# Tracked pool cleaning robot: product brief

**Who needs it**
- Owners of private pools up to 8 x 4 m who want a clean floor without vacuuming by hand. It cleans the floor only, not the walls.
- We make pool equipment on our own lines, at 30,000 robots a year.

**What it must do**
- Cover the whole floor within a two-hour cycle, steering itself.
- Scrub and draw in a strip at least 150 mm wide.
- Move at least 9 m³/h of water through the filter.
- Hold at least 2.5 L of debris, and keep sand of 0.15 mm and coarser.

**Handling**
- At most 410 x 330 x 340 mm, for the storage shelf.
- At most 6.5 kg dry, without its cable.
- Emptied at the poolside by hand, without tools and without turning the robot over.
- Carried out of the pool while still full: 160 N on the carrying point. It drains within 20 s.
- The owner renews the worn scrubbing surface without taking off a wheel.

**Power**
- Runs from our existing supply box: 30 V DC, 100 W, with the start and stop button.
- The box stands 3 m back from the middle of a long side. Every corner of the floor must be within reach.

**Environment and safety**
- Chlorinated or salted water at 13 to 35 °C, sunlight, sand.
- Electrics to IP68 at 4 m depth.
- At most 30 V DC in the water (IEC 60364-7-702).
- A child's finger, 8.6 mm across (IEC 61032, probe 18), must not reach whatever moves the water.

**Shop and suppliers**
- We have a toolroom, presses, plastics and rubber moulding, machining, welding and assembly. Regular suppliers cover castings, extrusions, powder metal, springs, textiles, electronics, motors and seals.

---

## What the pool asks of the robot

Four cases set the sizes.

- **Depth.** 4 m of water is 0.04 MPa on every dry wall and shaft seal.
- **Lifting out.** 160 N at the grip, less 54 N for a robot of 5.5 kg, is nearly 11 L of trapped water.
- **A jammed track.** One track then takes the traction motor's whole peak torque.
- **Power.** 100 W must feed both pumping and driving.

The farthest corner is 5.7 m from the middle of a long side. With 4 m of depth and 3 m to the box, that takes 12.7 m of cable. I choose 14 m of floating cable, 2 x 1.5 mm². At 3.1 A it loses about 1 V, which leaves enough for 24 V motors run on 80 per cent pulses.

## Layout from brush to jet

The brush leads. Behind it a mouth 170 mm wide feeds a duct, which rises into a basket. Water leaves through the basket's mesh, enters the propeller and goes out at the top rear, so coarse debris never meets the propeller. The motors sit in the rear half, with two foam floats above them.

| Choice | Taken | Alternative | Why it loses |
|---|---|---|---|
| Steering | one gearmotor, clutch and pawl, plus a swivel in the cable | a gearmotor for each track | two of 96.5 mm end to end fill the 194 mm between the chassis walls, leaving nothing for housing, seals and gears; placed otherwise, they need a larger dry housing, another shaft seal and another motor drive |
| Driven wheels | rear | front | the front axle runs through the brush, with duct and basket right behind |
| Pump axis | leaning back 15° | upright | the basket's rear wall would be upright too: about 0.45 L less, which leaves 2.2 L, too little |
| Emptying | basket lifts out of the top | hatch underneath | the robot would have to be turned over |

## One motor, two tracks

The gearmotor gives 1.5 N m at 110 rpm. Gears of 23 to 25 and 17 to 63 teeth turn the rear wheels at 27 rpm, or 0.16 m/s.

- **Pull available:** 1.5 x 25/23 x 63/17 / 0.055 m = 110 N, before losses.
- **Pull needed:** at most 60 N. That is the full dry weight plus about 6 N of jet thrust, at a friction coefficient of 1. The tracks slip before the motor stalls.

Forward, a sprung dog clutch drives the right pinion and both tracks run. In reverse the dog rides over its teeth and a pawl holds the right wheel, so the left track backs the robot round. A quarter turn takes 393 mm of track, about 2.5 s. The brush is tied to the left front wheel, which turns both ways; the right one idles on the same axle.

At the peak of 2.5 N m with one track jammed:

- The transmission shaft carries 2.5 x 25/23 = 2.7 N m.
- The wheel pinion's teeth take 2,717 / 12.75 = 213 N. Over 12.1 mm of shared width that is about 39 MPa at the root of a solid gear. But both pinions, and the transmission gear with about the same stress, are cored to a 1.8 mm rim under teeth 3.4 mm deep. AGMA's rim factor of 2.3 makes that 90 MPa, over acetal's yield of about 65 MPa, so the cores must be filled before release.
- The six clutch dogs bear at 19 MPa.
- A stub axle sees up to 3.1 N m of bending where its flat begins, or 41 MPa.

The ring gear's pitch radius is 47.25 mm. It can't fit the front wheel's 47 mm rim, so the rear wheels are larger, with a 52 mm rim. Each track is moulded 1.1 per cent short and tensions itself to about 40 N. Lugs inside it run between wheel and cap and mesh with bars there.

## Keeping 4 m of water out

Both motors, the board and a silica gel sachet share one housing, closed by one cover. A 3 mm O-ring sits in a 2.3 mm radial gap. It pushes the housing's rim outward, so lugs on the cover stand 0.1 mm outside the rim to hold it. The gearmotor shaft has one lip seal, the faster pump shaft two with grease between. Motor mounting screws end in blind bosses, so none passes a wet wall.

The pump motor gives 0.16 N m at 2,800 rpm, or 47 W, straight to a 60 mm propeller. Its 42 mm pitch would move 19 m³/h without slip; I expect about 11. Inlet slots 5 mm wide, and vanes with a ring that leave less than 8 mm, keep fingers out on both sides.

## Lifting, draining and emptying

The grip is part of the upper shell, which four screws tie to the chassis. If two took all 160 N, each would carry 80 N. Hung by the grip, the tail is lowest. Twelve windows of 9 x 12.5 mm there, and six 13 mm holes in the floor, open under rubber flaps that the pump's suction holds shut.

Hanging water also pushes on the lid, by an estimated 50 N, while its two latches let go at about 15 N. So hooks on the folded handle reach under the shell's ledge. Raising the handle frees them, and lid and basket come out together. Two buckles then release the basket.

## Pieces and processes

At 30,000 a year nearly every plastic shape earns its mould.

| Pieces | Material | Process and what it asks |
|---|---|---|
| Shells, lid, handle, cowl, side covers | ASA, for sunlight | injection moulded; draft, slides for undercuts |
| Chassis, rear cover, motor housing and cover, propeller, flow guide, brush roller, cable clamp | PP-GF30 | injection moulded; chassis bush seats reamed |
| Wheels, caps, pawl, clutch dog, all gears but the motor pinion | acetal | injection moulded; drafted pinion and ring teeth lean alike |
| Tracks; brush mat | TPU; TPE | moulded, stripped warm |
| Lip on the lid's skirt | TPE, a grade that bonds to ASA | moulded onto the lid |
| Basket with four mesh panels | PP; polyester fabric | panels die cut, then moulded in |
| Axles, transmission shaft | stainless 316 | turned, flats milled |
| Motor pinion | sintered stainless | pressed; straight teeth without draft |
| Gearmotor bracket, pump plate; clutch spring | stainless 316 | stamped; coiled |
| Flaps; floats | EPDM; foam | moulded |
| Control board | FR4 | two layers, parts on top |

Bought: both motors, seals, O-ring, plain bushes, clips, pins, screws, washers, socket, grommet, sachet, and the cable with its plug.

## Cable, assembly and service

The cable enters through a grommet on the right and is clamped to the chassis. A moulded collar behind the clamp takes the pull, so the plug doesn't. Inside the housing the three plugs are of different series and can't be swapped.

The motor block is built and closed first, then screwed into the chassis. Transmission shaft, gears, pawl, brush, wheels, tracks and side covers follow, then cable and shells. Cowl, basket with lid, and handle come last. For service, with the shells off, the block lifts out once its plug and four screws are undone, a clip is pulled and the transmission gear slid aside. The brush mat pulls off by its tabs with the wheels in place.

## Check against the brief

- **Floor in two hours:** to be tested. 0.16 m/s x 0.17 m x 7,200 s is about 195 m², six times the floor, before turns and overlap.
- **Strip 150 mm:** met, 170 mm.
- **9 m³/h:** to be tested; 11 expected.
- **2.5 L:** met, 2.7 L to the basket's rim.
- **Sand of 0.15 mm:** to be tested. The mesh stops 0.1 mm, but the lid's skirt stands in the basket with 0.2 mm of play. With the lid pushed to one side, and raised by the 0.4 mm that its buckles allow, the gap at the rear would be 0.2 + 0.2 + 0.1 = 0.5 mm and let sand by. So the skirt has a soft lip all round, moulded 0.8 mm proud of it, that bears on the basket's wall; it makes the lid stiffer to pull off the basket, which has to be tried by hand. The basket's hard seat on the duct could leak too: PP floats, and the 0.7 mm of lift under the lid opens the cone by 0.3 mm. It needs a soft seal.
- **Size:** met, 367 x 292 x 305 mm over brush, wheel faces and cowl, within 410 x 330 x 340 mm.
- **Mass:** met, 5.5 kg of 6.5 kg.
- **Emptying by hand:** to be tested with the lip on the lid's skirt.
- **160 N lift:** to be tested on the grip.
- **Draining in 20 s:** to be tested. 11 L through the tail windows takes about 11 s from a 0.3 m head, without the flaps' resistance.
- **Scrubbing surface:** met, the 182 mm mat wraps round the roller between the wheels.
- **100 W:** met. Normal running takes 24 x (1.4 + 2.5) = 94 W, plus 3 W in the cable. With traction at its 2.2 A limit it would be 113 W before the cable's loss; with a fouled propeller just under the pump's 4 A cut-off it would be 24 x (1.4 + 4) = 130 W. So the board shortens the pump's pulses to hold both motors together at 94 W. That leaves the pump 94 - 53 = 41 W in the first case and 94 - 34 = 60 W in the second, and the box gives 97 W in both.
- **30 V:** met, the box's 30 V is only stepped down.
- **Reach:** missed once the cable has twisted, since every turn goes the same way; untwisted, it has 1.3 m to spare. It needs a sealed two-pole swivel, which must turn before the cable coils up and is one more joint to test for leaks. Still to be worked out are the torque at which this cable coils up, a swivel that turns at less, and its place in the cable.
- **IP68 at 4 m:** to be tested on every block.
- **Child's finger:** met, openings under 8 mm for a probe of 8.6 mm.
- **Water, sun and sand:** to be tested, above all acetal in chlorine.
- **Heat in water at 35 °C:** not shown. Some 94 - 47 - 17 = 30 W must leave through the plastic housing with less than 35 K of rise, or the thermistor stops both motors at 70 °C. The heat path has to be worked out for a two-hour run.

Weak spots that stay open:

- The robot turns only in reverse and only one way, by time, without an encoder. The cable gathers twist.
- The pawl's hook stands only about 1.3 mm in its ratchet once play is taken up; its hold must be tried with the left track slipping.
- Track tension will fall as the TPU relaxes; what remains must still keep the lugs in mesh.
- Wheel bushes run in pool water, with only rings to keep grit away; a wear test in sand decides whether they need seals.

I haven't yet put the swivel, the filled gear cores and the basket's soft seal into the model that follows. I won't release the robot without them.

design.py (build123d, millimetres) builds the pieces and their assembly, and ends with product, the parts list, where each made piece names the folder of its shop programs. Its other words: bodies: what moves as one, the first standing still; joins: how the copies of a body hold; joints: a tree, each at 0 in the pose drawn; after: joints that move first; holds_by: the pair that keeps a setting, or hand, or load; couples: gears, screws, belts and cables; followers: pushed along until they touch; rolls: how it runs on the floor; springs: their two ends; cables: drawn only; order: each copy with the way it comes from, and how far; show: about six seconds of the product at work; comes_out: pulls right out; along: threaded on before the wire is fixed; in_place: wound, tied or threaded where it sits; limbs: a latch, tab or flap that bends as part of its piece; yearly: how many are made in a year; spec: the ratings, loads, sizes and flows of such a product; turn: leaves its place by turning; aside: pushed off its place meanwhile; drives: what moves each axis. Part 1 of 4:

FILE: design.py
import math
from functools import cache

from build123d import *

# Floor-cleaning pool robot on two tracks. The brush end points to -y, the cable side is -x.

WALL = 2.5  # of the mouldings that don't name their own
DRAFT = 1
FINE_DRAFT = 0.6  # on ribs, bores and deep walls
ROUND = WALL / 2  # in the corners where walls meet
SMALL_ROUND = 0.5  # at the roots of thin ribs and spring arms

# Thread-forming screws ST3.5 x 16 and their bosses
SCREW_D = 3.5
SCREW_L = 16
PILOT = 2.8
CLEAR = 3.9
WIDE_CLEAR = 4.8  # where the screws stand far apart
BOSS_D = 8

# Tracks and wheels: the rear wheels are the larger pair
AXLE_Y = 127.5
FRONT_Z = 53
REAR_Z = 58
TRACK_X = 125  # middle of a track
TRACK_W = 40
TRACK_T = 6
TRACK_EDGE = 4  # thickness at the edges of the crowned tread
TRACK_STRETCH = 2.3  # each end is moulded this much short of its wheel: fitted, it is stretched 1.1 per cent, to about 40 N
FRONT_RIM, REAR_RIM = FRONT_Z - TRACK_T, REAR_Z - TRACK_T
LUGS = 80  # inside the track; they guide it in the wheels' grooves and mesh with the bars there
LUG = (5, 5.5, 3.5)  # width, length, height
BARS = (30, 33)  # in a front and a rear wheel
BAR_W = 2
PITCH_DEPTH = 2.75  # of the track's neutral line under the tread
TREADS = 40  # pairs of staggered grooves
TREAD = (9, 25, 2.6)  # width at the edge, length, depth
GROOVE_W = 6  # between wheel and cap
GROOVE_DEPTH = 3.8
WHEEL_X = 106  # open side of a wheel
WHEEL_FACE = 146
HUB_X = (117, 130)
RECESS_D = 21
RECESS_X = 136
GATE_POST = (11, 3)  # inside each cap, where the gate's stub touches nothing: radius, diameter

# Axles and their bushes
AXLE_D = 10
AXLE_FLAT = 8.5
AXLE_END = RECESS_X + 0.2  # the washer is clamped on the steel, not on the cap
AXLE_TAP = (5, 12, 16)  # thread, its length, depth of the tap hole
JOURNAL_PLAY = 0.1  # comes off the shaft
JOURNAL_X = 96  # the front axle is turned down outside this
STUB_X = 91  # inner end of a stub axle
CLIP = (8, 1, 16)  # DIN 6799 8: groove, thickness, outside
CLIP_X = 94.2
BUSH = (10, 12, 7, 18)  # bore, outside, length, flange
SHAFT_BUSH = (8, 10, 7.5, 15)
CLUTCH_BUSH = (14, 16, 8, 22)
BUSH_FLANGE = 1
BUSH_OVERSIZE = 0.05  # as sold, for a reamed seat H7
AXLE_BOSS_X = (96.5, 115.7)
GUSSETS = (0, 45, 180, 225, 270)  # round the rear axles' bosses, against the pull of the tracks
PIN_D = 3
FIT = 0.1  # play of a moulded or sintered bore on its shaft

# Gears
MODULE = 1.5
MOTOR_TEETH = 23
SHAFT_TEETH = 25
PINION_TEETH = 17
RING_TEETH = 63
BACKLASH = 0.25
GEAR_W = 8
RING_X = WHEEL_X + 0.5
PINION_X = 106.1
PINION_W = 12.5  # one pinion bears the motor's peak torque when its track jams
MOTOR_PINION_X = 68
GEAR_X = MOTOR_PINION_X + 0.8  # transmission gear
GEAR_HUB = (15, 10)  # diameter, length
GEAR_FLANGE = (43.5, 1.8)  # keeps the motor pinion on its shaft: diameter, thickness
SHAFT_D = 8  # of the motors' shafts, and across the flats of the transmission shaft's hexagon
SHAFT_FLAT = 7  # on the motors' shafts
PINION_FLATS = 5  # across the two at the transmission shaft's left end
SHAFT_END = PINION_X + PINION_W
SHAFT_BOSS_X = PINION_X - BUSH_FLANGE - 0.3
HEX_X = (-92, 98)
SHAFT_CLIP = (7, 0.9, 14)  # DIN 6799 7

# Steering: forward, both tracks are driven. In reverse a dog clutch slips and a pawl holds the right track, so the robot backs round it
DOG = (15, 83.5, 92.3)  # diameter, back, root of its teeth
DOG_TEETH = (6, 2.5, 8)  # number, height, land in degrees; all bear at once, with 19 MPa at the motor's peak torque
DOG_BORE = 9.8  # inside the teeth
DOG_SPRING = (0.7, 12, 9)  # wire, outside, fitted length
SLEEVE_X = DOG[2] + DOG_TEETH[1] + 0.1  # inner end of the clutch pinion's sleeve
SHAFT_CLIPS = (GEAR_X - SHAFT_CLIP[1] - 0.1, GEAR_X + GEAR_W + GEAR_HUB[1] + 0.1, DOG_SPRING[2] - DOG[1])  # on both sides of the gear, and behind the spring
RATCHET = (21, 17.2, 19)  # in a rear wheel: teeth, root and tip radius
RATCHET_X = 111.5
PAWL = (1.4, 6.8, 100)  # thickness and width of its arm, angle of its hook from the tail
PAWL_HEAD = (3.6, 12)  # stiff where it bridges the teeth, since the arm lies on the line of pull: depth, end behind the axle
PAWL_SCREW = (31, 19)  # behind and below the axle
PAWL_COLLAR = (7.2, 9.8)  # round the screw's head; it takes the arm's whole width: bore, outside
PAWL_PEG = (PAWL_SCREW[0], -PAWL_SCREW[1])  # far from the screw, so that the play in the two holes can't swing the hook out of the ratchet
PAWL_PEG_D = 4
PAWL_FOOT = 3.5
PAWL_LEAD_IN = 2  # on the hook's outer side: the ratchet lifts the hook as the wheel goes on

# Brush
BRUSH_R = FRONT_Z + 0.5  # the fins bend on the floor
BRUSH_HALF = 91
FIN_ROWS = 18
FIN_T = (2.4, 1.2)  # at root and tip
FIN_TABS = (4, 7)  # across the whole brush, in alternate rows
FIN_GAP = 4
FIN_SKEW = 4
MAT_R = 38
MAT_HOLES = {160: (28, 56), 180: (14, 42, 70)}  # on both sides of one row: angle from the seam, places from the middle
MAT_HOLE_D = 3.5
MAT_STRETCH = 0.3  # on the radius
MAT_SEAM = 1.2
MAT_LOCKS = (25, 68)  # tabs under both ends of the mat, which are pushed through the roller
MAT_LOCK = (12, 2, 3.6, 3.2)  # length, thickness of neck and heel, distance from the seam
ROLLER_R = 35.8  # at its outer end
ROLLER_END = 95
ROLLER_JAWS = (3, 2)  # where the halves mesh: number, reach past the middle
ROLLER_PIN_X = 93.3
ROLLER_PIN_L = 24

# Chassis
DECK = 115  # its top, where the body stands
CHASSIS_X = 100
CHASSIS_WALL = 3
CHASSIS_ROUND = CHASSIS_WALL / 2
FLOOR = 12
FRONT_DISC = 49
TAIL_R = 53
TUNNEL_R = DECK - CHASSIS_WALL - FRONT_Z
LIP = (-169, -163, 108)  # nose of the hood at the middle and at the ends, underside
HOOD_SLOTS = (-42, 0, 42)
TAIL_SLOTS = (-75, -45, -15, 15, 45, 75)
SLOT = (3, 1.4)  # width, depth
FENDER = [(-144, DECK), (-130, 122), (-106, 129), (-80, 126), (-52, DECK)]  # closes the arch
FENDER_X = (CHASSIS_X - 0.1, CHASSIS_X + 2.5)
GUARDS = [(-56, 62, 108, 118), (62, 100, 122, 122.5)]  # sill and rear tab over each track: y from, y to, x, top
FRONT_GUARD = (-138, -112, 118, 113)
RING_END = 104.4  # of the rings that keep grit out of the wheels
MOUTH = (85, -57, -25)  # suction mouth, 170 wide: half width, front, back
DUCT = (38.5, -51.5, -30.5)  # the same in the spigot that enters the basket
DUCT_Z = (68, 110, 122)  # neck, the basket's seat, top
DUCT_CONE = (2.5, 5)  # the basket's seat: flare and height
DUCT_CHAMFER = (1.8, 3)  # with the flare it finds a basket that comes 5 off
DRAINS = [(x, 104) for x in (26, 46, 66)]
DRAIN_D = 13
FLAP_T = 1
INLET_FLAP_T = 2.5  # over the chimney; only its hinge is thin
STUD = (4, 5.2, 4)  # a flap's pull-through studs: neck, head, length of the head
DRAIN_DEPTH = 4
DRAIN_STUDS = [(x, 122) for x in (31, 61)]
TAIL_DRAIN = (77, 167, 50.5)  # recess low in the tail, the lowest place when it hangs by its grip: half width, y of its wall, roof
TAIL_WINDOWS = (12, 9, 12, 27, 39.5)  # under its flap: number, width, pitch, z from, z to
TAIL_STUDS = ((-63, -21, 21, 63), 44)  # x and z
POSTS = [(x, y) for y in (-131, 75) for x in (87, -87)]  # where the body is screwed down
POST_H = 13
CABLE_D = 10
CABLE_EXIT = (-103, 121.5)  # y and z in the right fender
GROMMET = (14, 18, 2)  # groove, outside, flange
CLAMP = (-58, -70.5, 102)  # the cable's middle in its clamp
CLAMP_SPAN = 22
CLAMP_BORE = 0.85 * CABLE_D
CLAMP_W = 8
CABLE_STOP = (14, 8)  # moulded on the cable behind the clamp; it takes the pull: diameter, length

# Side covers
COVER_X = (131, 143, 145)  # edge of the rim, field, lips at the wheels
COVER_SCREWS = [(-56, 58), (56, 60)]
COVER_BOSS_X = 115
COVER_WELL = 8
COVER_WALL = 2
SMILE = (54, 40, 32)  # half length, z of its ends and its middle

# Body, in plan at each height: z, nose, front corner x and y, half width, rear corner x and y, tail, front and rear corner radius
BARREL = [
    (106, -172, 103, -165, 115.5, 96, 139, 142, 7, 12),
    (153, -170, 109, -162, 120.3, 101.5, 141, 144.5, 15, 14),
    (200, -167, 113, -158, 123, 104.5, 142.5, 146, 25, 15),
    (247, -157, 110, -149, 121, 105.5, 143, 146.5, 31, 16),
    (294, -137, 101, -130, 109.5, 100, 137.5, 141, 33, 20),
]
WIDEST = (210, 240)  # height of the seam at the middle and at the tail; both shells lean in from it
LOWER, UPPER = 1, -1
BLEND = (4, 2)  # radius round the top, and round the front recess
# Top, across at each y: y, height of the middle, panel edge x and z, shoulder's inner x, height and outer x
CROWN = [
    (-175, 242, 60, 241, 76, 246, 103),
    (-120, 260, 63, 259, 79, 265, 105),
    (-65, 271, 68, 269, 85, 276, 106),
    (-10, 276, 71, 273, 88, 283, 106),
    (45, 279, 70, 275, 86, 285, 104),
    (100, 279, 63, 275, 78, 285, 100),
    (155, 270, 52, 268, 64, 275, 92),
]
SHOULDER_FALL = 2.5
FLANK = (26, 28)  # run and fall of the bevel outside the shoulder
# Crease where the cheeks turn under, as y and z at BELLY_X; the arch lets the cable in
BELLY = [(-180, 119), (-157, 122), (-131, 135), (-103, 142), (-73, 139), (-41, 132), (0, 132), (45, 138), (93, 151), (160, 178)]
BELLY_X = 115
BELLY_SLOPE = 0.8
PLINTH_X = 99
PLINTH_TAIL = 120
PLINTH_R = 16
TUCK = [(112, 137), (156, 179)]  # the tail's overhang, y and z
# Front recess and the notch above it: z, half width at the nose and at the back wall, back wall
THROAT = [(100, 82, 73, -121.5), (186, 57, 52, -124), (211, 63, 53, -123.4), (285, 103, 72, -121.5)]
THROAT_NOSE = -178
GRIP_Y = -150  # back of the carrying grip
GRIP_Z = (181, 211)
SEAM = [(-139, 197), (-68, 204), (7, 211), (67, 225), (112, 238), (165, 241)]  # between the two shells, y and z
SEAM_FOOT = (-155, 123)
SEAM_FRONT = THROAT[1][0]
SEAM_BORDER = (82, 62)  # half widths of the lower shell's border round the recess
BORDER_BACK = -163.2  # its inner face
SEAM_GAP = 0.3
LID_GAP = 0.6
LAP = 4  # the lower shell's lip stands inside the upper shell
LAP_FROM = -112
LAP_STEP = (1.1, 1.4)
CHANNEL_X = (52, 78)  # the two slots in the tail
CHANNEL_Y = 137
TAIL_STEP = (186, 139)  # z and y of the step between them
SCOOPS = [(24, 252, 5), (14, 174, 4)]  # lens-shaped scoops in the cheeks: y, z, rise in degrees
SCOOP_DEPTH = 1.4
FLOOR_OPENING = (92, -112, 111)  # half width, front, back
WELL_R = 5.3  # screw wells of the upper shell, at their floor
STEP_ROUND = 0.6  # inside the upper shell, where its walls are too low for more
LEDGE_GUSSET = (111, -126.5, 243, 5)  # its corner and its size

# Lid, handle and basket
LID_SEAM = [(-175, 246), (-129, 245), (-89, 252), (-14, 265), (52, 272), (108, 274)]
LID_DROP = (59, 76, 229, -97)  # the lid reaches down in the notch: half widths, z, back
LID_TOE = [(-123.5, LID_DROP[2]), (-140, 235.6), (-157.5, 244), (-180, 244)]  # blunts its edge on the notch's slopes, y and z
FINGER = (41, -106, 237)  # recess under the handle: half width, back, floor
BROW = [(-126, 239), (-119, 251.5), (-111, 252), (-110.5, 270)]  # bevel and step on both sides of it, y and z
HANDLE_OUTER = [(62, -115), (78, -121), (97, -112), (104, -96), (103, -12)]
HANDLE_INNER = [(91, -12), (88, -72), (83, -81)]
HANDLE_T = 5
HANDLE_PROUD = 0.8
HANDLE_GAP = 0.7
HANDLE_RIBS = 15
APRON = (49, 7, 253)  # hangs from the grip on both sides of its ribs: middle, half width, lower edge
DETENT = (99.4, -75, 258)  # a spring leg under each arm snaps under this edge of a rib in the lid
DETENT_LEG = (1, 8, 0.5)  # thickness, width, how deep it catches; about 5 N at the grip free both
DETENT_ROOT = 266.6
VENT = [(86.4, -21), (89.8, -21), (88.2, -56), (86.8, -56)]  # beside each arm, where the air under the lid gathers
PIVOT = (HANDLE_OUTER[-1][1], 277.5)  # y and z
PIVOT_X = 87.5  # the pins are driven in from the lid's flanks, where their holes show
PIVOT_L = 20
KNUCKLE_R = 5
# Under each knuckle a hook swings under the upper shell's ledge as the handle folds, and locks the lid against the water in the hull
HOOK_X = (99.6, 103)
HOOK_SHANK = (-8.5, -3.5)  # its front and back, from the pivot
HOOK_TOE = (2, -15.5, -19.5)  # its tip, top and underside, from the pivot
HOOK_EDGE = PIVOT[0] - 2.5  # of the ledge; it lies ahead of the pivot, so that the load keeps the handle folded
HOOK_RIB = (PIVOT[0] + 4, 1.5, 13)  # under the ledge: y, thickness, depth
OPENING = (100.2, -101, 43)  # for the basket, in the upper shell: half width, front, back
OPENING_TONGUE = 8  # half width; it sets the basket's front
GUIDE_PLAY = 0.4  # of the lid's ribs and of the basket in the opening
GUIDE_RIBS = ((-60, 28), (-80, -30, 30, 80))  # on the skirt: y at the sides, x at the back
BASKET_TOP = (246, 98, -98, 41)  # z, half width, front, back
BASKET_BOTTOM = (DUCT_Z[1], 89, -94, 5)
BASKET_CHAMFER = (134, -62)  # clears the hood and the cable: z on the front wall, y on the floor
BASKET_WALL = 2
BASKET_R = 8
CHIMNEY_Z = 140
FLAP_STUDS = (25, DUCT[1] - 13)  # x and y
MESH_T = 0.5
MESH_LAP = 3
SKIRT_Z = 236  # the lid's skirt stands in the basket
SKIRT_LIP = (3.5, 4, 0.8)  # soft, below and inside the skirt: depth, height, thickness; its edge is moulded 0.6 further out than drawn, and the basket's wall bends it in
CATCH = (102.3, -42, 222)  # a buckle on each side carries the basket: the blade's middle and tip; off centre, so that it fits one way only
CATCH_W = 16
CATCH_LOOP = (103.3, 238, 2)  # on the basket's rim: its inner face, underside, wall
CATCH_DEPTH = 1.2
CATCH_FLOAT = (0.4, 0.7)  # under the nibs and over the rim, so that basket and lid each find their seat
LATCH = (8, 20, 1.1, 1.2)  # seats the lid in the shell: y, width, thickness, how deep it catches
LATCH_RAMP = 30  # both ways: with the handle raised, a pull of about 15 N frees the lid
NIB_W = 8  # of what latches and buckles catch on

# Pump: its axis leans back from the vertical, and places along it count from the motor housing's rim
PUMP_TILT = 15
OUTLET_Y = 87
OUTLET_Z = 277  # seat of the cowl
COLLAR_R = 40
COLLAR_BEAD = (42.8, 49, 280.5)  # raised ring round it: inner and outer radius, top
BLOCK_Z = 48
COWL = [(54, 16, 279), (68, 27, 294), (82, 29, 303), (96, 29, 306), (110, 26, 306), (124, 18, 304)]  # y, half width, top
COWL_MOUTH = [(90, 308), (116, 280)]
TOWER_R = 31
TOWER_Z = 121  # under its roof
TOWER_ROOT = 1.2  # radius, where it stands on the box
PUMP_MOTOR = (52, 95, 25)  # diameter, length, place of its back
PUMP_FACE = PUMP_MOTOR[1] + PUMP_MOTOR[2]
PUMP_BOSS = (22, 3)
PUMP_HOLES = 19  # M4, in its back, from the axis
PUMP_POSTS = (29, 21)  # blind bosses that carry it on a steel plate
PLATE_T = 2
PLATE_ARM = 12
SEAL = (8, 16, 7)  # shaft, outside, width
SEAL_OVERSIZE = 0.2  # of its rubber case, for a parallel seat H8 to DIN 3760
PUMP_SEAL_Z = TOWER_Z + 4.5
PROPELLER_D = 60
PROPELLER_Z = (142, 160)
PROPELLER_PITCH = 42  # left-handed: it turns anticlockwise seen from above, and lifts the water
PROPELLER_HUB = 14
BLADES = 3
GUIDE_Z = (110, 186, 206)  # foot, shoulder, top
GUIDE_WINDOWS = (125, 147)
GUIDE_SLOTS = (8, 5, 7)  # on each side: number, width, pitch; too narrow for a child's finger
GUIDE_SPIGOT = 32
GUIDE_BARB = (10, 0.85, 191)  # two hold the cowl: width, height, place
COWL_ARM = (16, 2)  # width, and that of the slits beside it
GUIDE_SCREW_X = 39
VANES = 11
VANE_RING = 21  # with the vanes it leaves no opening over 8 across
VANE_Z = 168

# Motor block
BOX = (-70, 57.5, -30, 70, 48)  # the dry room: x from, x to, front, back, height
BOX_WALL = 3
BOX_R = 6
BOX_ROUND = 12  # over the gearmotor
CORD = 3  # of the O-ring
CORD_ROOM = (2.3, 4.2)
COVER_BOSSES = [(x, y) for x in (-58, -6, 46) for y in (-37.5, 77.5)]
COVER_LUGS = ((-26, 14), (0, 44))  # they hold the housing's rim against the O-ring's push: x at front and back, y at the ends
COVER_LUG = (22, 5, 0.6)  # length, height, lead-in
BLOCK_FEET = [(x, y) for y in (6, 50) for x in (-82, 70)]
FOOT = (16, 4, 56)  # width, thickness, height of its seat
FOOT_HOLE = 5  # moulded along the pump's axis, aslant of the screw
FOOT_SOCKET = 2.5  # depth of the forks under the rear feet; they set the gears' mesh
GEARMOTOR = (52.5, 50.5, 26)  # its face and axis
GEARMOTOR_D = 36
GEARMOTOR_L = (39.5, 57)
GEARMOTOR_BOSS = (22, 2.5)
GEARMOTOR_PCD = 28
GEARMOTOR_SEAL_X = 59.5
CRADLES = ((44, 18.05), (-25, 17.95))  # housing and cover close round gearbox and motor: x, radius
BRACKET_SCREWS = [(44, y) for y in (13.5, 24)]  # blind, so that no screw passes a wet wall
BRACKET_Z = 24.5
BRACKET_LEG = (8, 29.5, 38)  # y from, y to, x of its end
SOCKET = (-54, 33)  # x and height
SOCKET_D = 16
SOCKET_FLAT = 15
SOCKET_GASKET = (20, 1, 0.8)  # outside, thickness free and squeezed
BOARD = (-63, 51, -24, 27)  # x from, x to, front, back
BOARD_Z = 9
BOARD_T = 1.6
BOARD_SCREWS = [(x, y) for x in (-58, 46) for y in (-19, 22)]
SACHET = (36, 24, 7.8)
FLOAT = (40, 102, 31, 190, 266)  # x from, x to, half length, z from, z to

BLOCK = Plane((0, OUTLET_Y - (OUTLET_Z - BLOCK_Z) * math.tan(math.radians(PUMP_TILT)), BLOCK_Z), (1, 0, 0), Vector(0, 0, 1).rotate(Axis.X, -PUMP_TILT))
MOTOR_AXIS = BLOCK.from_local_coords((0, *GEARMOTOR[1:]))


def shaft_axis():
    """The transmission shaft lies where it meshes with both the motor pinion and the ring gears."""
    a, b = MODULE * (MOTOR_TEETH + SHAFT_TEETH) / 2, MODULE * (RING_TEETH - PINION_TEETH) / 2
    span = Vector(0, AXLE_Y, REAR_Z) - MOTOR_AXIS
    turn = math.degrees(math.acos((a * a + span.length**2 - b * b) / (2 * a * span.length)))
    return MOTOR_AXIS + span.normalized().rotate(Axis.X, turn) * a


SHAFT_AXIS = shaft_axis()


def polygon(points):
    """A polygon; a third number rounds that corner."""
    with BuildSketch() as outline:
        with BuildLine():
            Polyline(*((x, y) for x, y, *_ in points), close=True)
        make_face()
        for x, y, *radius in points:
            if any(radius):
                fillet(outline.vertices().sort_by_distance((x, y))[0], *radius)
    return outline.sketch


def prism(plane, points, start, end):
    """A polygon drawn on a plane, and extruded from one offset to another."""
    with BuildPart() as body:
        extrude(plane.offset(start) * polygon(points), amount=end - start, dir=plane.z_dir)
    return body.part


def both_sides(points):
    """The whole outline from its half at +x."""
    return [*points, *((-x, y) for x, y in reversed(points))]


def slab(x, y, z):
    """A box between two values on each axis."""
    return prism(Plane.XY, [(x[0], y[0]), (x[1], y[0]), (x[1], y[1]), (x[0], y[1])], *z)


def tapered(rows):
    """A straight loft through rounded rectangles: z, half width, front, back, corner radius."""
    with BuildPart() as body:
        for z, half, front, back, radius in rows:
            with BuildSketch(Plane.XY.offset(z)):
                with Locations((0, (front + back) / 2)):
                    RectangleRounded(2 * half, back - front, radius)
        loft(ruled=True)
    return body.part


def turned(points, at=Plane.XY):
    """An outline of radius and height, revolved about the plane's normal."""
    with BuildPart() as body:
        revolve(Plane(at.origin, at.x_dir, -at.y_dir) * polygon(points), Axis(at.origin, at.z_dir))
    return body.part


def lean(height, degrees=DRAFT):
    return height * math.tan(math.radians(degrees))


def post(at, way, diameter, length, draft=DRAFT):
    """A round boss or hole that narrows by its draft from a point along a direction."""
    return turned([(0, 0), (diameter / 2, 0), (diameter / 2 - lean(length, draft), length), (0, length)], Plane(at, z_dir=way))


def other_side(shape):
    return shape.mirror(Plane.YZ)


def ridges(body, least=30, way=1):
    """The outside corners of a solid that turn by more than this angle, or with way -1 its inside corners."""
    sides = {}
    for face in body.faces():
        for edge in face.edges():
            sides.setdefault(edge, []).append(face.normal_at(edge @ 0.5))
    return ShapeList(edge for edge, (a, *b) in sides.items() if b and way * a.cross(b[0]).dot(edge % 0.5) > 0 and a.get_angle(b[0]) > least)


def carve(builder, tools):
    """Cuts solids from a lofted part. While they are meshed their faces have tight bounds, and the cut takes a third of the time."""
    shapes = [builder.part, *tools]
    for shape in shapes:
        shape.mesh(0.01, 0.3)
    add(tools, mode=Mode.SUBTRACT)
    for shape in [*shapes, builder.part]:
        shape.bounding_box(optimal=False)  # drops the mesh


UP, DOWN, LEFT = (0, 0, 1), (0, 0, -1), (1, 0, 0)
SIDES = (1, -1)


@cache
def barrel(w, shell):
    """The sides, nose and tail of the lower or the upper shell, w inside the skin."""
    with BuildPart() as body:
        for z, nose, fx, fy, half, rx, ry, tail, front_r, rear_r in BARREL:
            half += shell * lean(z - WIDEST[0])
            rx, ry, tail = (size + shell * lean(z - WIDEST[1]) for size in (rx, ry, tail))
            with BuildSketch(Plane.XY.offset(z)) as plan:
                with BuildLine():
                    ThreePointArc((w - fx, fy + w), (0, nose + w), (fx - w, fy + w))
                    ThreePointArc((fx - w, fy + w), (half - w, -10), (rx - w, ry - w))
                    ThreePointArc((rx - w, ry - w), (0, tail - w), (w - rx, ry - w))
                    ThreePointArc((w - rx, ry - w), (w - half, -10), (w - fx, fy + w))
                make_face()
                fillet(plan.vertices().group_by(Axis.Y)[0], front_r - w)
                fillet(plan.vertices().group_by(Axis.Y)[-1], rear_r - w)
        loft()
    return body.part


@cache
def crown(w):
    """All that lies w or more under the top: a domed panel between two shoulders."""
    with BuildPart() as body:
        for y, middle, px, pz, sx, sz, ox in CROWN:
            side = [(px + w / 4, pz - w), (sx + w / 4, sz - w), (ox - w / 3, sz - SHOULDER_FALL - w), (ox + FLANK[0] - w / 3, sz - SHOULDER_FALL - FLANK[1] - w), (ox + FLANK[0], 90)]
            with BuildSketch(Plane.XZ.offset(-y)) as section:
                with BuildLine():
                    Polyline(*both_sides(side))
                    ThreePointArc((-side[0][0], side[0][1]), (0, middle - w), side[0])
                make_face()
                fillet([v for v in section.vertices() if abs(v.X) < ox + 1], 8)
        loft()
    return body.part


def above(curve, start=(), half=150):
    """All that lies over a line of the side view."""
    ends = [*start, curve[0]]
    with BuildPart() as body:
        with BuildSketch(Plane.YZ):
            with BuildLine():
                Spline(*curve)
                Polyline(curve[-1], (curve[-1][0], 340), (ends[0][0], 340), *ends)
            make_face()
        extrude(amount=half, both=True)
    return body.part


@cache
def belly(w):
    """What is cut away under the left cheek."""
    rise = w * math.hypot(1, BELLY_SLOPE) - (BELLY_X - 90) * BELLY_SLOPE
    line = [(y, z + rise) for y, z in BELLY]
    with BuildPart() as body:
        with BuildSketch(Plane.YZ.offset(90)):
            with BuildLine():
                Spline(*line)
                Polyline(line[-1], (line[-1][0], 40), (line[0][0], 40), line[0])
            make_face()
        extrude(amount=60, dir=Vector(1, 0, BELLY_SLOPE).normalized())
    return body.part


@cache
def throat(w):
    """The recess over the brush, the passage behind the grip and the notch above it."""
    with BuildPart() as body:
        for z, front, back, y in THROAT:
            with BuildSketch(Plane.XY.offset(z)) as plan:
                Polygon(*both_sides([(front + w, THROAT_NOSE), (back + w, y + w)]), align=None)
                fillet(plan.vertices().group_by(Axis.Y)[-1], 4 + w)
        loft(ruled=True)
        low, high, back = GRIP_Z[0] + w, GRIP_Z[1] - w, GRIP_Y - w
        grip = [(-190, low + 0.5), (back - 1, low - 0.5), (back, SEAM_FRONT), (back - 1, high - 4 + w / 2), (back - 5 + w / 2, high), (-190, high - 2)]
        add(prism(Plane.YZ, grip, -110, 110), mode=Mode.SUBTRACT)
    return body.part


@cache
def overhangs(w):
    """What is cut away round the plinth, under both cheeks and under the tail."""
    plinth = tapered([(z, PLINTH_X - w + lean(z - DECK), -200, PLINTH_TAIL - w + lean(z - DECK), PLINTH_R - w) for z in (30, 200)])
    tuck = prism(Plane.YZ, [(TUCK[0][0], 40), (170, 40), (170, TUCK[1][1] + 1.4 * w), *((y, z + 1.4 * w) for y, z in reversed(TUCK))], -140, 140)
    if w:
        return belly(w) + other_side(belly(w)) + tuck - plinth
    cuts = []
    for blank in (belly(w), tuck):
        with BuildPart() as cut:
            add(blank)
            add(plinth, mode=Mode.SUBTRACT)
            fillet([edge for edge in cut.edges(Select.NEW) if edge.bounding_box().min.Z > 100], ROUND)
        cuts.append(cut.part)
    return cuts[0] + other_side(cuts[0]) + cuts[1]


@cache
def skin(w, shell):
    """The whole blue body as one solid, w inside its skin."""
    with BuildPart() as body:
        add(barrel(w, shell))
        if shell == UPPER:
            add(crown(w), mode=Mode.INTERSECT)
            fillet(body.edges(Select.NEW), BLEND[0] - w)
        add(throat(w), mode=Mode.SUBTRACT)
        if not w:
            fillet(body.edges(Select.NEW), BLEND[1])
        add(overhangs(w), mode=Mode.SUBTRACT)
        add(slab((-150, 150), (-200, 200), (20, DECK + w)), mode=Mode.SUBTRACT)
        for side in (1, -1):  # slots in the tail, which run out downward
            inner, outer = CHANNEL_X
            for z, y, more in ((150, CHANNEL_Y - 1, 2), (WIDEST[1], CHANNEL_Y + 1, 0), (WIDEST[1] + 8, CHANNEL_Y + 1 + shell * lean(8), -shell * lean(8)), (300, CHANNEL_Y - 7, 1.5)):
                a, b = inner - w - more, outer + w + more
                with BuildSketch(Plane.XY.offset(z)) as slot:
                    Polygon(*[(side * x, v) for x, v in ((a + 2, y - w), (b - 2, y - w), (b + 3, y + 28), (a - 3, y + 28))][::side], align=None)
                    if not w:
                        fillet(slot.vertices().group_by(Axis.Y)[0], ROUND)
            loft(ruled=True, mode=Mode.SUBTRACT)
        z, y = TAIL_STEP
        add(prism(Plane.YZ, [(y - 0.4 - w, 150), (y + 0.4 - w, z - 5 + w, 0 if w else ROUND), (y + 15, z + 10 + w), (y + 15, 150)], -CHANNEL_X[0] - 8, CHANNEL_X[0] + 8), mode=Mode.SUBTRACT)
    return body.part


@cache
def upper_zone(g):
    """All that lies on the upper shell's side of the seam, grown by g."""
    foot_y, foot_z = SEAM_FOOT
    with BuildPart() as zone:
        add(above([(y + g, z - g) for y, z in SEAM], [(-190, foot_z - g), (foot_y + g, foot_z - g)]))
        add(slab((-72 - g, 72 + g), (-185, LAP_FROM - 3 + g), (SEAM_FRONT - g, 300)))
        border = both_sides([(SEAM_BORDER[0] - g, foot_z - 5), (SEAM_BORDER[1] - g, SEAM_FRONT - g)])
        add(prism(Plane.XZ, border, 100, 200), mode=Mode.SUBTRACT)
    return zone.part


@cache
def lap(w, shell):
    """The band along the seam where the shells overlap, w inside the skin."""
    with BuildPart() as band:
        add(slab((-140, 140), (LAP_FROM - (LAP_STEP[1] - w), 160), (190, 260)))
        add(above([(y, z + LAP) for y, z in SEAM]), mode=Mode.SUBTRACT)
        add(skin(w, shell), mode=Mode.INTERSECT)
    return band.part


def drop_zone(side, drop, back):
    """Where the lid reaches down in the notch, grown sideways and downward, as far back as a value of y."""
    narrow, wide, z, _ = LID_DROP
    return prism(Plane.XZ, both_sides([(narrow + side, z - drop), (2 * wide - narrow + side, 2 * LID_SEAM[1][1] - z - drop)]), -back, 180)


@cache
def lid_zone(side, drop):
    """All that lies on the lid's side of its seam, grown sideways and downward."""
    with BuildPart() as zone:
        add(above([(y, h - drop) for y, h in LID_SEAM] + [(150, LID_SEAM[-1][1] - drop)]))
        add(drop_zone(side, drop, LID_DROP[3] + side))
        add(prism(Plane.YZ, [(LID_SEAM[-1][0] + side, 255), (LID_SEAM[-1][0] + side + 4, 345), (170, 345), (170, 255)], -160, 160), mode=Mode.SUBTRACT)
        add(post((0, OUTLET_Y, 255), UP, 2 * (COLLAR_R + 1.5 - side), 90, 2), mode=Mode.SUBTRACT)
        if not side:  # the step behind the lid has a round root, as large as the lid's gap allows
            fillet([edge for edge in ridges(zone.part) if edge.center().Y > OPENING[2] and edge.bounding_box().max.Z < OUTLET_Z], LID_GAP)
    return zone.part


@cache
def scoops():
    """Shallow V cuts along the cheeks; the cheek's curve gives them their lens shape."""
    with BuildPart() as cuts:
        for y, z, rise in SCOOPS:
            face, normal = max(barrel(0, UPPER if z > WIDEST[0] else LOWER).find_intersection_points(Axis((0, y, z), LEFT)), key=lambda hit: hit[0].X)
            along = Vector(0, 1, 0).rotate(Axis.X, rise)
            at = Plane(face, normal, (along - normal * along.dot(normal)).normalized())
            cut = prism(at, [(-SCOOP_DEPTH, 0), (SCOOP_DEPTH, -20), (6, -20), (6, 3), (SCOOP_DEPTH, 3)], -80, 80)
            add([cut, other_side(cut)])
    return cuts.part


def post_cap(x, y, w):
    """The lower shell's cap over a post of the chassis: its hollow, grown by w."""
    return post((x, y, DECK - 1), UP, BOSS_D + 1.6 + 2 * w, POST_H + 1 + w)


def well(x, y, w):
    """A screw well of the upper shell: its hollow, grown by w."""
    return post((x, y, DECK + POST_H + 2 * WALL - w), UP, 2 * (WELL_R + w), 160, -FINE_DRAFT)


def make_lower_shell():
    half, front, back = FLOOR_OPENING
    with BuildPart() as opening:
        add(tapered([(DECK - 1, half, front, back, 8), (DECK + WALL + 1, half, front, back, 8)]))
        for x, y in POSTS[2:]:
            add(slab(sorted((x * 0.9, x * 1.2)), (y - 9, y + 9), (DECK - 2, DECK + 6)), mode=Mode.SUBTRACT)
    with BuildPart() as hollow:
        add(skin(WALL, LOWER))
        add(prism(Plane.YZ, [(-175, DECK), (BORDER_BACK + lean(SEAM_FRONT - DECK, FINE_DRAFT), DECK), (BORDER_BACK, SEAM_FRONT), (-175, SEAM_FRONT)], -120, 120), mode=Mode.SUBTRACT)
        fillet([edge for edge in ridges(hollow.part) if edge.center().Z < (SEAM[-1][1] + LAP if edge.center().Y > 0 else SEAM_FRONT)], ROUND)
    with BuildPart() as shell:
        add(skin(0, LOWER))
        add(upper_zone(SEAM_GAP), mode=Mode.SUBTRACT)
        add(lap(LAP_STEP[1], LOWER))
        add(hollow.part, mode=Mode.SUBTRACT)
        add(scoops(), mode=Mode.SUBTRACT)
        add(opening.part, mode=Mode.SUBTRACT)
        add([post_cap(x, y, WALL) - slab((-99, 99), (-150, 150), (100, DECK + 1)) for x, y in POSTS])
        fillet([edge for edge in shell.edges(Select.NEW) if edge.center().Z > DECK + 2], 1)
        add([post_cap(x, y, 0) for x, y in POSTS] + [post((x, y, DECK), UP, WIDE_CLEAR, 20, 0) for x, y in POSTS], mode=Mode.SUBTRACT)
        add(cable_notch(GROMMET[1] / 2 + 0.2, -1, -110, -85), mode=Mode.SUBTRACT)
    return shell.part


def cable_notch(radius, way, start, end):
    """A round-ended notch for the grommet, open upward or downward, between two values of x."""
    y, z = CABLE_EXIT
    mouth = radius + lean(15, 2)
    return post((start, y, z), LEFT, 2 * radius, end - start, 0) + prism(Plane.YZ, [(y - radius, z), (y + radius, z), (y + mouth, z + 15 * way), (y - mouth, z + 15 * way)], start, end)


def ledge_gusset():
    """It props the lid's ledge where the cheek turns into the nose."""
    x, y, z, size = LEDGE_GUSSET
    blade = prism(Plane.YZ, [(y + v, h) for v, h in both_sides([(0.7, z - size), (0.7 + lean(2 * size), z + size)])], x - 2 * size, x + size)
    return blade & prism(Plane.XZ, [(x - 2 * size, z + size), (x + size, z - 2 * size), (x + size, z + size)], -y - 2, -y + 2)


@cache
def upper_body(w):
    """The body less the lid and the cowl's seat, w inside its skin."""
    with BuildPart() as body:
        add(skin(w, UPPER))
        add(lid_zone(w, w), mode=Mode.SUBTRACT)
        if w == WALL:  # round the corners under the lid's ledge, behind its step, beside the notch and in the grip
            corners = lambda: ridges(body.part, 25).filter_by(lambda edge: edge.center().Z > SEAM_FRONT + LAP)
            fillet([edge for edge in corners() if edge.length > 100 and abs(edge.center().X) > OPENING[0]], ROUND)
            for x, y, z in ((COLLAR_BEAD[1], LID_SEAM[-1][0] + WALL, LID_SEAM[-1][1]), (LID_DROP[0] + 8, THROAT_NOSE + 20, LID_DROP[2] - 5)):
                edges = corners()
                fillet([edges.sort_by_distance((side * x, y, z))[0] for side in SIDES], STEP_ROUND)
            fillet([edge for edge in corners() if edge.length > 100 and edge.center().Y < OPENING[1]], 1)
            add([ledge_gusset(), other_side(ledge_gusset())], mode=Mode.SUBTRACT)
        add(post((0, OUTLET_Y, OUTLET_Z - w), UP, 2 * (COLLAR_R + 2 + w), 20, -10), mode=Mode.SUBTRACT)
        add([well(x, y, w) for x, y in POSTS], mode=Mode.SUBTRACT)
        if w == WALL:
            fillet([edge for edge in corners() if edge.center().Z > SEAM[-2][1] and any(math.dist(tuple(edge @ 0.5)[:2], at) < 2 * WELL_R for at in POSTS)], 1)
    return body.part


def latch_z():
    """Foot of the nibs under the upper shell's ledge; the latches' eyes lie below the lid's rim."""
    return min(hit[0].Z for hit in lid_zone(WALL, WALL).find_intersection_points(Axis((OPENING[0], LATCH[0] - LATCH[1] / 2, 0), UP))) - 2


def nib_height():
    return (2 * LATCH[3] + 0.2) / math.tan(math.radians(LATCH_RAMP))


def latch_eye(side, reach=102):
    """The window in a latch, which takes the upper shell's nib."""
    return slab(sorted((side * (OPENING[0] - 2.5), side * reach)), (LATCH[0] - NIB_W / 2 - 2, LATCH[0] + NIB_W / 2 + 2), (latch_z() - 0.2, latch_z() + nib_height() + 0.3))


@cache
def collar_bead():
    inner, outer, top = COLLAR_BEAD
    return turned([(inner, top - 9), (outer + 1, top - 9), (outer, top - 3), (inner + 3, top), (inner + 0.3, top)], Plane((0, OUTLET_Y, 0))) - crown(1)


def hook_rib():
    """It props the ledge behind the place where a hook bears."""
    (y, thick, depth), inner = HOOK_RIB, OPENING[0] + 0.5
    top = min(hit[0].Z for hit in lid_zone(WALL, WALL).find_intersection_points(Axis((inner, y, 0), UP)))
    blade = prism(Plane.YZ, [(y + v, z) for v, z in both_sides([(thick / 2 - lean(depth + 1, FINE_DRAFT), top - depth), (thick / 2, top + 1)])], inner, inner + 20)
    return blade & prism(Plane.XZ, [(inner, top + 1), (inner, top - 0.5), (inner + 20, top - depth), (inner + 20, top + 1)], -y - 2, -y + 2)


def make_upper_shell():
    half, front, back = OPENING
    tip, z = half - 0.3 - LATCH[3], latch_z()
    rise = LATCH[3] / math.tan(math.radians(LATCH_RAMP))
    nib = prism(Plane.XZ, [(tip + LATCH[3], z), (half + 1.5, z), (half + 1.5, z + nib_height()), (half - 0.1, z + nib_height()), (tip, z + rise)], -LATCH[0] - NIB_W / 2, -LATCH[0] + NIB_W / 2)
    notch = tapered([(z, CATCH_LOOP[0] + 5, CATCH[1] - CATCH_W, HOOK_EDGE, 3) for z in (252, 268)])  # passes the buckles and the hooks
    rib = hook_rib() & skin(1, UPPER)
    ledge = LID_DROP[2]
    tongue = prism(Plane.XY, both_sides([(OPENING_TONGUE + 3, front - 1), (OPENING_TONGUE, basket_row(ledge, -GUIDE_PLAY)[2])]), ledge - WALL, ledge)
    with BuildPart() as shell:
        add([upper_body(0), collar_bead() - lid_zone(0, 0)])
        add(upper_zone(0), mode=Mode.INTERSECT)
        add(lap(LAP_STEP[0], UPPER), mode=Mode.SUBTRACT)
        add([well(x, y, WALL) - slab((-110, 110), (-150, 150), (SEAM[-2][1], 320)) for x, y in POSTS])
        carve(shell, [upper_body(WALL)])
        add([well(x, y, 0) for x, y in POSTS] + [post((x, y, DECK), UP, WIDE_CLEAR, 30, 0) for x, y in POSTS], mode=Mode.SUBTRACT)
        add(scoops(), mode=Mode.SUBTRACT)
        add([tapered([(215, half - 1.2, front + 0.6, back - 0.6, 8), (285, half + 0.3, front - 0.6, back + 0.6, 9)]), notch], mode=Mode.SUBTRACT)
        with BuildSketch(Plane.XY.offset(OUTLET_Z - 4)):  # for the cowl's tube
            with Locations((0, OUTLET_Y - 0.4)):
                Ellipse(GUIDE_SPIGOT + WALL + 0.8, GUIDE_SPIGOT + WALL + 2.5)
        extrude(amount=5, mode=Mode.SUBTRACT)
        add([nib, other_side(nib), rib, other_side(rib), tongue])
        corners = [(edge, edge.center()) for edge in ridges(shell.part, 40, -1)]
        well_floors = [edge for edge, at in corners if at.Z < DECK + 2 * POST_H and at.Y > SEAM[0][0]]
        behind_slots = [edge for edge, at in corners if at.Y > CHANNEL_Y - 8 and at.Z > SEAM[-1][1] + LAP + 2 and abs(at.X) > COLLAR_R]
        fillet(well_floors + behind_slots, 1)
    return shell.part


def handle_plan(g):
    """The handle's U, seen from above and grown by g, as a drafted prism."""
    half = [*HANDLE_OUTER, *HANDLE_INNER]
    with BuildPart() as body:
        with BuildSketch(Plane.XY.offset(250)):
            Polygon(*both_sides(half), align=None)
            if g:
                offset(amount=g, kind=Kind.INTERSECTION)
        extrude(amount=45, taper=-DRAFT)
    return body.part


@cache
def lid_body(w):
    """The body less the handle's bed and the finger recess, w inside its skin."""
    half, back, floor = FINGER
    y, z = PIVOT
    inner, outer, r = HANDLE_INNER[0][0], HANDLE_OUTER[-1][0], KNUCKLE_R + HANDLE_GAP + w
    with BuildPart() as bed:
        add(handle_plan(HANDLE_GAP + w))
        add(crown(HANDLE_T - HANDLE_PROUD + w), mode=Mode.SUBTRACT)
        if not w:  # at the step behind the grip, within the handle's gap
            fillet(bed.edges().sort_by_distance((0, HANDLE_INNER[-1][1], 250))[0], SMALL_ROUND)
    with BuildPart() as pocket:
        with BuildSketch(Plane.XY.offset(z - r)):
            with Locations(((inner + outer) / 2, y), (-(inner + outer) / 2, y)):
                Rectangle(outer - inner + 2 * (HANDLE_GAP + 0.6 + w), 2 * r)
        extrude(amount=20, taper=-DRAFT)
    with BuildPart() as recess:
        add(tapered([(floor - w, half + w, -140, back + w, 5 + w), (275, half + 7 + w, -140, back + 3 + w, 5 + w)]))
        if not w:
            fillet(recess.edges().group_by(Axis.Z)[0], ROUND)
    with BuildPart() as body:
        add(skin(w, UPPER))
        carve(body, [bed.part, pocket.part])
        add(recess.part, mode=Mode.SUBTRACT)
        brow = [(v + more * w, h - w) for (v, h), more in zip(BROW, (0.6, 0.6, 1, 1))]
        add(prism(Plane.YZ, [*brow, (-135, brow[-1][1]), (-135, brow[0][1])], -58 - w, 58 + w), mode=Mode.SUBTRACT)
    return body.part


def basket_row(z, w):
    """The basket's plan at a height, w inside its skin, as a row for tapered."""
    t = (z - BASKET_BOTTOM[0]) / (BASKET_TOP[0] - BASKET_BOTTOM[0])
    _, half, front, back = (a + t * (b - a) for a, b in zip(BASKET_BOTTOM, BASKET_TOP))
    return z, half - w, front + w, back - w / math.cos(math.radians(PUMP_TILT)), BASKET_R - w


def skirt(w):
    """The lid's skirt as a solid, w inside its outer face."""
    _, half, front, back, r = basket_row(SKIRT_Z, BASKET_WALL + 0.2 + w)
    more = lean(54, FINE_DRAFT) * (-1 if w else 1)
    return tapered([(SKIRT_Z - bool(w), half, front, back, r), (SKIRT_Z + 54, half + more, front - more, back + more, r + more)])


def guide_rib(plane, at, skirt_face, rim, opening, knee):
    """It stops the basket's rim, leads it under the shell's ledge, and centres the lid in the opening."""
    low, high = BASKET_TOP[0] + CATCH_FLOAT[1], 290
    with BuildPart() as rib:
        for z, reach in ((low, rim + 0.3), (knee, opening - GUIDE_PLAY - 0.1), (high, opening - GUIDE_PLAY - 0.1 + lean(high - knee, FINE_DRAFT))):
            half = 0.6 + lean(z - low, FINE_DRAFT)
            with BuildSketch(plane.offset(z)):
                Polygon((skirt_face - 0.5, at - half), (reach, at - half), (reach, at + half), (skirt_face - 0.5, at + half), align=None)
        loft(ruled=True)
    return rib.part


def catch_eye(side, reach=105):
    """The window in a buckle's blade, which takes the basket's nib."""
    x, y, _ = CATCH
    return slab(sorted((side * (x - 1.2), side * reach)), (y - NIB_W / 2 - 0.5, y + NIB_W / 2 + 0.5), (CATCH_LOOP[1] - CATCH_FLOAT[0], CATCH_LOOP[1] + 6.5))


def vent(side):
    with BuildPart() as slot:
        with BuildSketch(Plane.XY.offset(268)):
            Polygon(*[(side * x, y) for x, y in VENT][::-side], align=None)
        extrude(amount=18, taper=-DRAFT)
    return slot.part


def hook_slot(side):
    """The way through the handle's bed, in which a hook swings."""
    (y, z), (inner, outer), reach = PIVOT, HOOK_X, HANDLE_GAP - HOOK_TOE[2]
    half = (outer - inner) / 2 + HANDLE_GAP - 0.2
    return Pos(side * (inner + outer) / 2, 0, 0) * tapered([(z + h, half + g, y - reach - g, y + HOOK_TOE[0] + HANDLE_GAP + g, 1) for h, g in ((-9, 0), (1, lean(10)))])


def lid_toe(rise=0):
    """What lies under the blunt lower edge of the lid's walls beside the notch."""
    return prism(Plane.YZ, [*((y, z + rise) for y, z in LID_TOE), (LID_TOE[-1][0], 220), (LID_TOE[0][0], 220)], -LID_DROP[1] - 5, LID_DROP[1] + 5)


def make_lid():
    y, latch_w, thick, _ = LATCH
    _, skirt_x, _, skirt_y, _ = basket_row(SKIRT_Z, BASKET_WALL + 0.2)
    edge, catch = OPENING[0] - 0.3, latch_z() - 0.2
    inner = edge - thick  # spring latches that take the shell's nibs
    latch = prism(Plane.XZ, [(inner - 0.3, 290), (inner, catch - 4), (inner + 0.5, catch - 4), (edge, catch - 1.5), (edge + 0.3, 290)], -y - latch_w / 2, -y + latch_w / 2) - latch_eye(1)
    x, y, tip = CATCH  # blades of the buckles: their tips are pressed inward to free the basket
    rows = ((tip, 0.4, CATCH_W / 2 - 2), (tip + 3, 0.7, CATCH_W / 2 - 0.6), (290, 1.35, CATCH_W / 2 + 0.05))
    blade = Pos(x, 0, 0) * tapered([(z, half, y - wide, y + wide, 0.2) for z, half, wide in rows]) - catch_eye(1)
    (x, y, z), leg = DETENT, DETENT_LEG[1] / 2
    front, back = y - leg - 3.5, y + leg + 1  # the leg swings forward as it rises
    rib = Pos(x + 0.85, 0, 0) * tapered([(z, 0.8, front, back + 0.5, 0.2), (DETENT_ROOT + 3.4, 0.95, front - 0.15, back + 0.65, 0.2)])
    hole = prism(Plane.XZ, [(x - 3.2, z), (x, z), (x, DETENT_ROOT - 1.6), (x + 0.9, DETENT_ROOT - 0.3), (x + 1, DETENT_ROOT + 5.4), (x - 3.2, DETENT_ROOT + 5.4)], -back, -front)
    gap = slab((VENT[0][0] - 2, VENT[2][0] - 0.5), (VENT[2][1] + 0.2, VENT[0][1] - 0.2), (268, 285)) & crown(WALL)  # in the wall of the handle's bed, under the vent
    left = [latch, blade, rib, *(guide_rib(Plane.XY, at, skirt_x, BASKET_TOP[1], OPENING[0] - 0.2, 252) for at in GUIDE_RIBS[0])]
    back_ribs = [guide_rib(Plane.XY.rotated((0, 0, 90)), at, skirt_y, BASKET_TOP[3], OPENING[2] + 0.3, 262) for at in GUIDE_RIBS[1]]
    with BuildPart() as hollow:  # all that lies under the lid
        add(slab((-140, 140), (-174, 149), (100, 300)) - lid_zone(-LID_GAP, 0) + lid_toe())
        add(lid_body(WALL))
        add(skirt(0) - skirt(1.4), mode=Mode.SUBTRACT)
        fillet([edge for edge in ridges(hollow.part) if abs(edge.center().X) < 1 and LID_TOE[0][0] < edge.center().Y < OPENING[2] - 5 and edge.center().Z > LID_DROP[2] + 1], 1)
        carve(hollow, left + [other_side(part) for part in left] + back_ribs)
        corners = [edge for edge in ridges(hollow.part, 60) if edge.length > CATCH_W - 2 and back < edge.center().Y < OPENING[2] and abs(edge.center().X) < CATCH[0] + 1.5]
        fillet([edge for edge in corners if edge.bounding_box().size.Z > 20 or abs(edge.center().X) > inner - 1], SMALL_ROUND)  # ribs, latches and blades
    pins = [post((side * (PIVOT_X - 0.5), *PIVOT), (side, 0, 0), PIN_D - 0.05, 30, 0) for side in (1, -1)]
    with BuildPart() as lid:
        add([lid_body(0), collar_bead()])
        carve(lid, [hollow.part])
        carve(lid, [*pins, hole, other_side(hole), gap, other_side(gap), vent(1), vent(-1), hook_slot(1), hook_slot(-1)])
    return lid.part


def make_skirt_lip():
    """Moulded onto the lid's skirt, and drawn as it bears on the basket's wall."""
    depth, height, thick = SKIRT_LIP
    low, inside = SKIRT_Z - depth, BASKET_WALL + 1.6 + thick
    with BuildPart() as lip:
        add(tapered([basket_row(low, BASKET_WALL), basket_row(SKIRT_Z, BASKET_WALL + 0.2)]))
        add(skirt(1.4) & slab((-110, 110), (-110, 60), (SKIRT_Z, SKIRT_Z + height)))
        add(tapered([basket_row(low - 1, BASKET_WALL + thick), basket_row(SKIRT_Z - 1.2, BASKET_WALL + 0.2 + thick), basket_row(SKIRT_Z, inside), (SKIRT_Z + height + 1, *basket_row(SKIRT_Z, inside + 0.1)[1:])]), mode=Mode.SUBTRACT)
    return lip.part


def hook_throat(side, reach=105):
    """The room between a knuckle and its hook's toe, which takes the ledge; the toe's tip has a lead-in."""
    (y, z), back, (tip, top, _) = PIVOT, HOOK_SHANK[1], HOOK_TOE
    outline = [(back, -3), (back, top, SMALL_ROUND), (tip - 1.2, top), (tip + 0.5, top - 1), (tip + 0.5, -3)]
    return prism(Plane.YZ, [(y + v, z + h, *radius) for v, h, *radius in outline], *sorted((side * (HOOK_X[0] - 0.3), side * reach)))

def hook():
    """The handle's left hook, drafted downward."""
    (y, z), (inner, outer), (front, back), (tip, top, low) = PIVOT, HOOK_X, HOOK_SHANK, HOOK_TOE
    slope = lean(-low, FINE_DRAFT)
    outline = [(front - slope, 0), (front, low + 1, 3), (back + 1, low, 2), (tip, top - 1.4), (tip + slope, 0)]
    blade = prism(Plane.XZ, [(inner, z), (inner + slope, z + low), (outer - slope, z + low), (outer, z)], -y - 10, -y + 10)
    return (blade & prism(Plane.YZ, [(y + v, z + h, *radius) for v, h, *radius in outline], inner - 1, outer + 1)) - hook_throat(1)


def make_handle():
    inner, outer, front = HANDLE_INNER[0][0], HANDLE_OUTER[-1][0], HANDLE_OUTER[0][1]
    middle, half, low = APRON
    apron = Pos(middle, 0, 0) * tapered([(low, half, front - 2, front + 2.2, 0.4), (low + 6, half + 2, front - 2, front + 2.5, 0.4)]) & handle_plan(0)
    (x, y, z), (thick, width, depth) = DETENT, DETENT_LEG
    face, top = x - 0.25, DETENT_ROOT + 3.4
    leg = prism(Plane.XZ, [(face - thick - 0.15, top), (face - thick, z - 3), (face - 0.4, z - 3), (x + depth, z - 1.1), (x + depth, z - 0.8), (face, z + 0.1), (face + 0.05, DETENT_ROOT), (x + depth, DETENT_ROOT + 0.1), (x + depth + 0.1, top)], -y - width / 2, -y + width / 2)
    with BuildPart() as grooves:  # between the ribs under the grip
        with BuildSketch(Plane.XY.offset(250)):
            with Locations((0, front)):
                with GridLocations(5, 1, HANDLE_RIBS, 1):
                    Rectangle(3, 16)
        extrude(amount=20, taper=DRAFT)
        add(crown(HANDLE_T / 2 - HANDLE_PROUD + 0.3), mode=Mode.INTERSECT)
    with BuildPart() as handle:
        add(handle_plan(0))
        add(crown(-HANDLE_PROUD), mode=Mode.INTERSECT)
        add([crown(HANDLE_T - HANDLE_PROUD), grooves.part], mode=Mode.SUBTRACT)
        left = [apron, leg, hook()]
        add(left + [other_side(part) for part in left])
        for side in (1, -1):
            add(post((side * (inner - 0.9), *PIVOT), (side, 0, 0), 2 * KNUCKLE_R, outer - inner + 1.8, 0))
            add(slab(sorted((side * inner, side * outer)), (PIVOT[0] - KNUCKLE_R, PIVOT[0]), (PIVOT[1], PIVOT[1] + 3)))
            add(post((side * (inner - 2), *PIVOT), (side, 0, 0), PIN_D + 0.4, 20, 0), mode=Mode.SUBTRACT)
    return handle.part


@cache
def cowl(w):
    """The hood over the outlet, w inside its skin."""
    with BuildPart() as body:
        for y, half, top in COWL:
            base, rise = OUTLET_Z - 6, top - 1.25 * w - OUTLET_Z + 6
            side = [((half - w) * a, base + rise * b) for a, b in ((1.03, 0), (0.96, 0.45), (0.78, 0.82), (0.42, 0.97))]
            with BuildSketch(Plane.XZ.offset(-y)):
                with BuildLine():
                    arch = Spline(*side, (0, base + rise), *((-x, z) for x, z in reversed(side)))
                    Line(arch @ 1, arch @ 0)
                make_face()
        loft()
    return body.part


def cowl_bore(w):
    """The bore of the cowl's tube, grown by w. It goes over the flow guide's spigot."""
    shoulder, top = GUIDE_Z[1:]
    r = GUIDE_SPIGOT + 0.3 + w
    return turned([(0, shoulder - 5), (r + lean(5), shoulder - 5), (r - lean(top + 90 - shoulder), top + 90), (0, top + 90)], BLOCK)


def cowl_arm(side):
    """What is cut from the tube to leave a spring arm, with a window for a barb of the flow guide."""
    (width, height, z), (arm, slit) = GUIDE_BARB, COWL_ARM
    x = sorted((side * (GUIDE_SPIGOT - 2), side * 40))
    slits = [slab(x, sorted((way * arm / 2, way * (arm / 2 + slit))), (GUIDE_Z[1], GUIDE_Z[2] - 1)) for way in (1, -1)]
    return [BLOCK * cut for cut in (slab(x, (-width / 2 - 0.5, width / 2 + 0.5), (z - height, z + 4)), *slits)]


def make_outlet_cowl():
    shoulder = GUIDE_Z[1]
    with BuildPart() as tube:
        add(turned([(0, shoulder + 1), (GUIDE_SPIGOT + 1.9, shoulder + 1), (GUIDE_SPIGOT + 1.9 + lean(70), shoulder + 71), (0, shoulder + 71)], BLOCK))
        add(slab((-50, 50), (30, 150), (OUTLET_Z + 1, 330)), mode=Mode.SUBTRACT)
    with BuildPart() as room:
        add(cowl(WALL))
        add(slab((-50, 50), (30, 150), (200, OUTLET_Z)))
        add(cowl_bore(0), mode=Mode.INTERSECT)
    with BuildPart() as outlet:
        add(cowl(0))
        add(prism(Plane.YZ, [*COWL_MOUTH, (COWL_MOUTH[1][0], OUTLET_Z + 1), (30, OUTLET_Z + 1), (30, 260), (140, 260), (140, 320), (COWL_MOUTH[0][0], 320)], -50, 50), mode=Mode.SUBTRACT)
        add(turned([(0, 0), (COLLAR_R, 0), (COLLAR_R, 1), (COLLAR_R - 1.2, WALL), (0, WALL)], Plane((0, OUTLET_Y, OUTLET_Z))))
        add(tube.part)
        add([room.part, *cowl_arm(1), *cowl_arm(-1)], mode=Mode.SUBTRACT)
    return outlet.part


def flank_angle(teeth, radius, thin):
    """Half the angle that an involute tooth of 20 degrees spans at a radius."""
    pitch = MODULE * teeth / 2
    involute = lambda r: math.tan(a := math.acos(min(1, pitch * math.cos(math.radians(20)) / r))) - a
    return math.degrees((math.pi * MODULE - 2 * thin) / (4 * pitch) + involute(pitch) - involute(radius))


def polar(radius, degrees):
    return radius * math.cos(math.radians(degrees)), radius * math.sin(math.radians(degrees))


def gear_outline(teeth, thin=BACKLASH / 2, addendum=1, dedendum=1.25):
    """Involute teeth, the first on +x."""
    pitch = MODULE * teeth / 2
    tip, root = pitch + addendum * MODULE, pitch - dedendum * MODULE
    start = max(root, pitch * math.cos(math.radians(20)))
    flank = [(r, flank_angle(teeth, r, thin)) for r in (start, (start + tip) / 2, tip)]
    with BuildSketch() as outline:
        with BuildLine():
            for k in range(teeth):
                mid, step = 360 * k / teeth, 360 / teeth
                rising, falling = ([polar(r, mid + way * a) for r, a in flank] for way in (-1, 1))
                ThreePointArc(*rising)
                Line(rising[2], falling[2])
                ThreePointArc(*falling)
                gap = [polar(root, mid + flank[0][1]), polar(root, mid + step - flank[0][1])] if start > root else []
                Polyline(falling[0], *gap, polar(start, mid + step - flank[0][1]))
        make_face()
    return outline.sketch


def flatted(diameter, flat, start, end, draft=0, flats=1):
    """A round along z with a flat toward +x, one on each side, or none."""
    with BuildPart() as body:
        with BuildSketch(Plane.XY.offset(start)):
            Circle(diameter / 2)
            if flats:
                with PolarLocations(flat, flats):
                    Rectangle(diameter, diameter, mode=Mode.SUBTRACT)
        extrude(amount=end - start, taper=draft)
    return body.part


def hexagon(rows):
    """A straight loft through hexagons with a corner toward +x: z, size across the flats."""
    with BuildPart() as body:
        for z, across_flats in rows:
            with BuildSketch(Plane.XY.offset(z)):
                RegularPolygon(across_flats / 2, 6, major_radius=False)
        loft(ruled=True)
    return body.part


def drafted_teeth(teeth, start, end, thin, addendum=1, dedendum=1.25):
    """Teeth that shrink by their draft from start to end along z; pinion and ring gear lean alike."""
    less = lean(end - start, FINE_DRAFT)
    outlines = [Plane.XY.offset(z) * gear_outline(teeth, thin + 2.3 * g, addendum - g / MODULE, dedendum + g / MODULE) for z, g in ((start, -less / 2), (end, less / 2))]
    with BuildPart() as body:
        loft(outlines, ruled=True)
    return body.part


def gear_hollow(teeth, hub, depth, radius=0):
    """What is cored from a moulded gear between hub and rim, from z = 0."""
    rim = MODULE * (teeth / 2 - 1.25) - 1.8
    return turned([(hub, 0), (rim, 0), (rim - 0.2, depth, radius), (hub + 0.2, depth, radius)])


def make_motor_pinion():
    outline = gear_outline(MOTOR_TEETH)
    with BuildPart() as pinion:
        extrude(outline, amount=GEAR_W)
        add(flatted(SHAFT_D + FIT, SHAFT_FLAT + FIT, -1, GEAR_W + 1), mode=Mode.SUBTRACT)
    return pinion.part
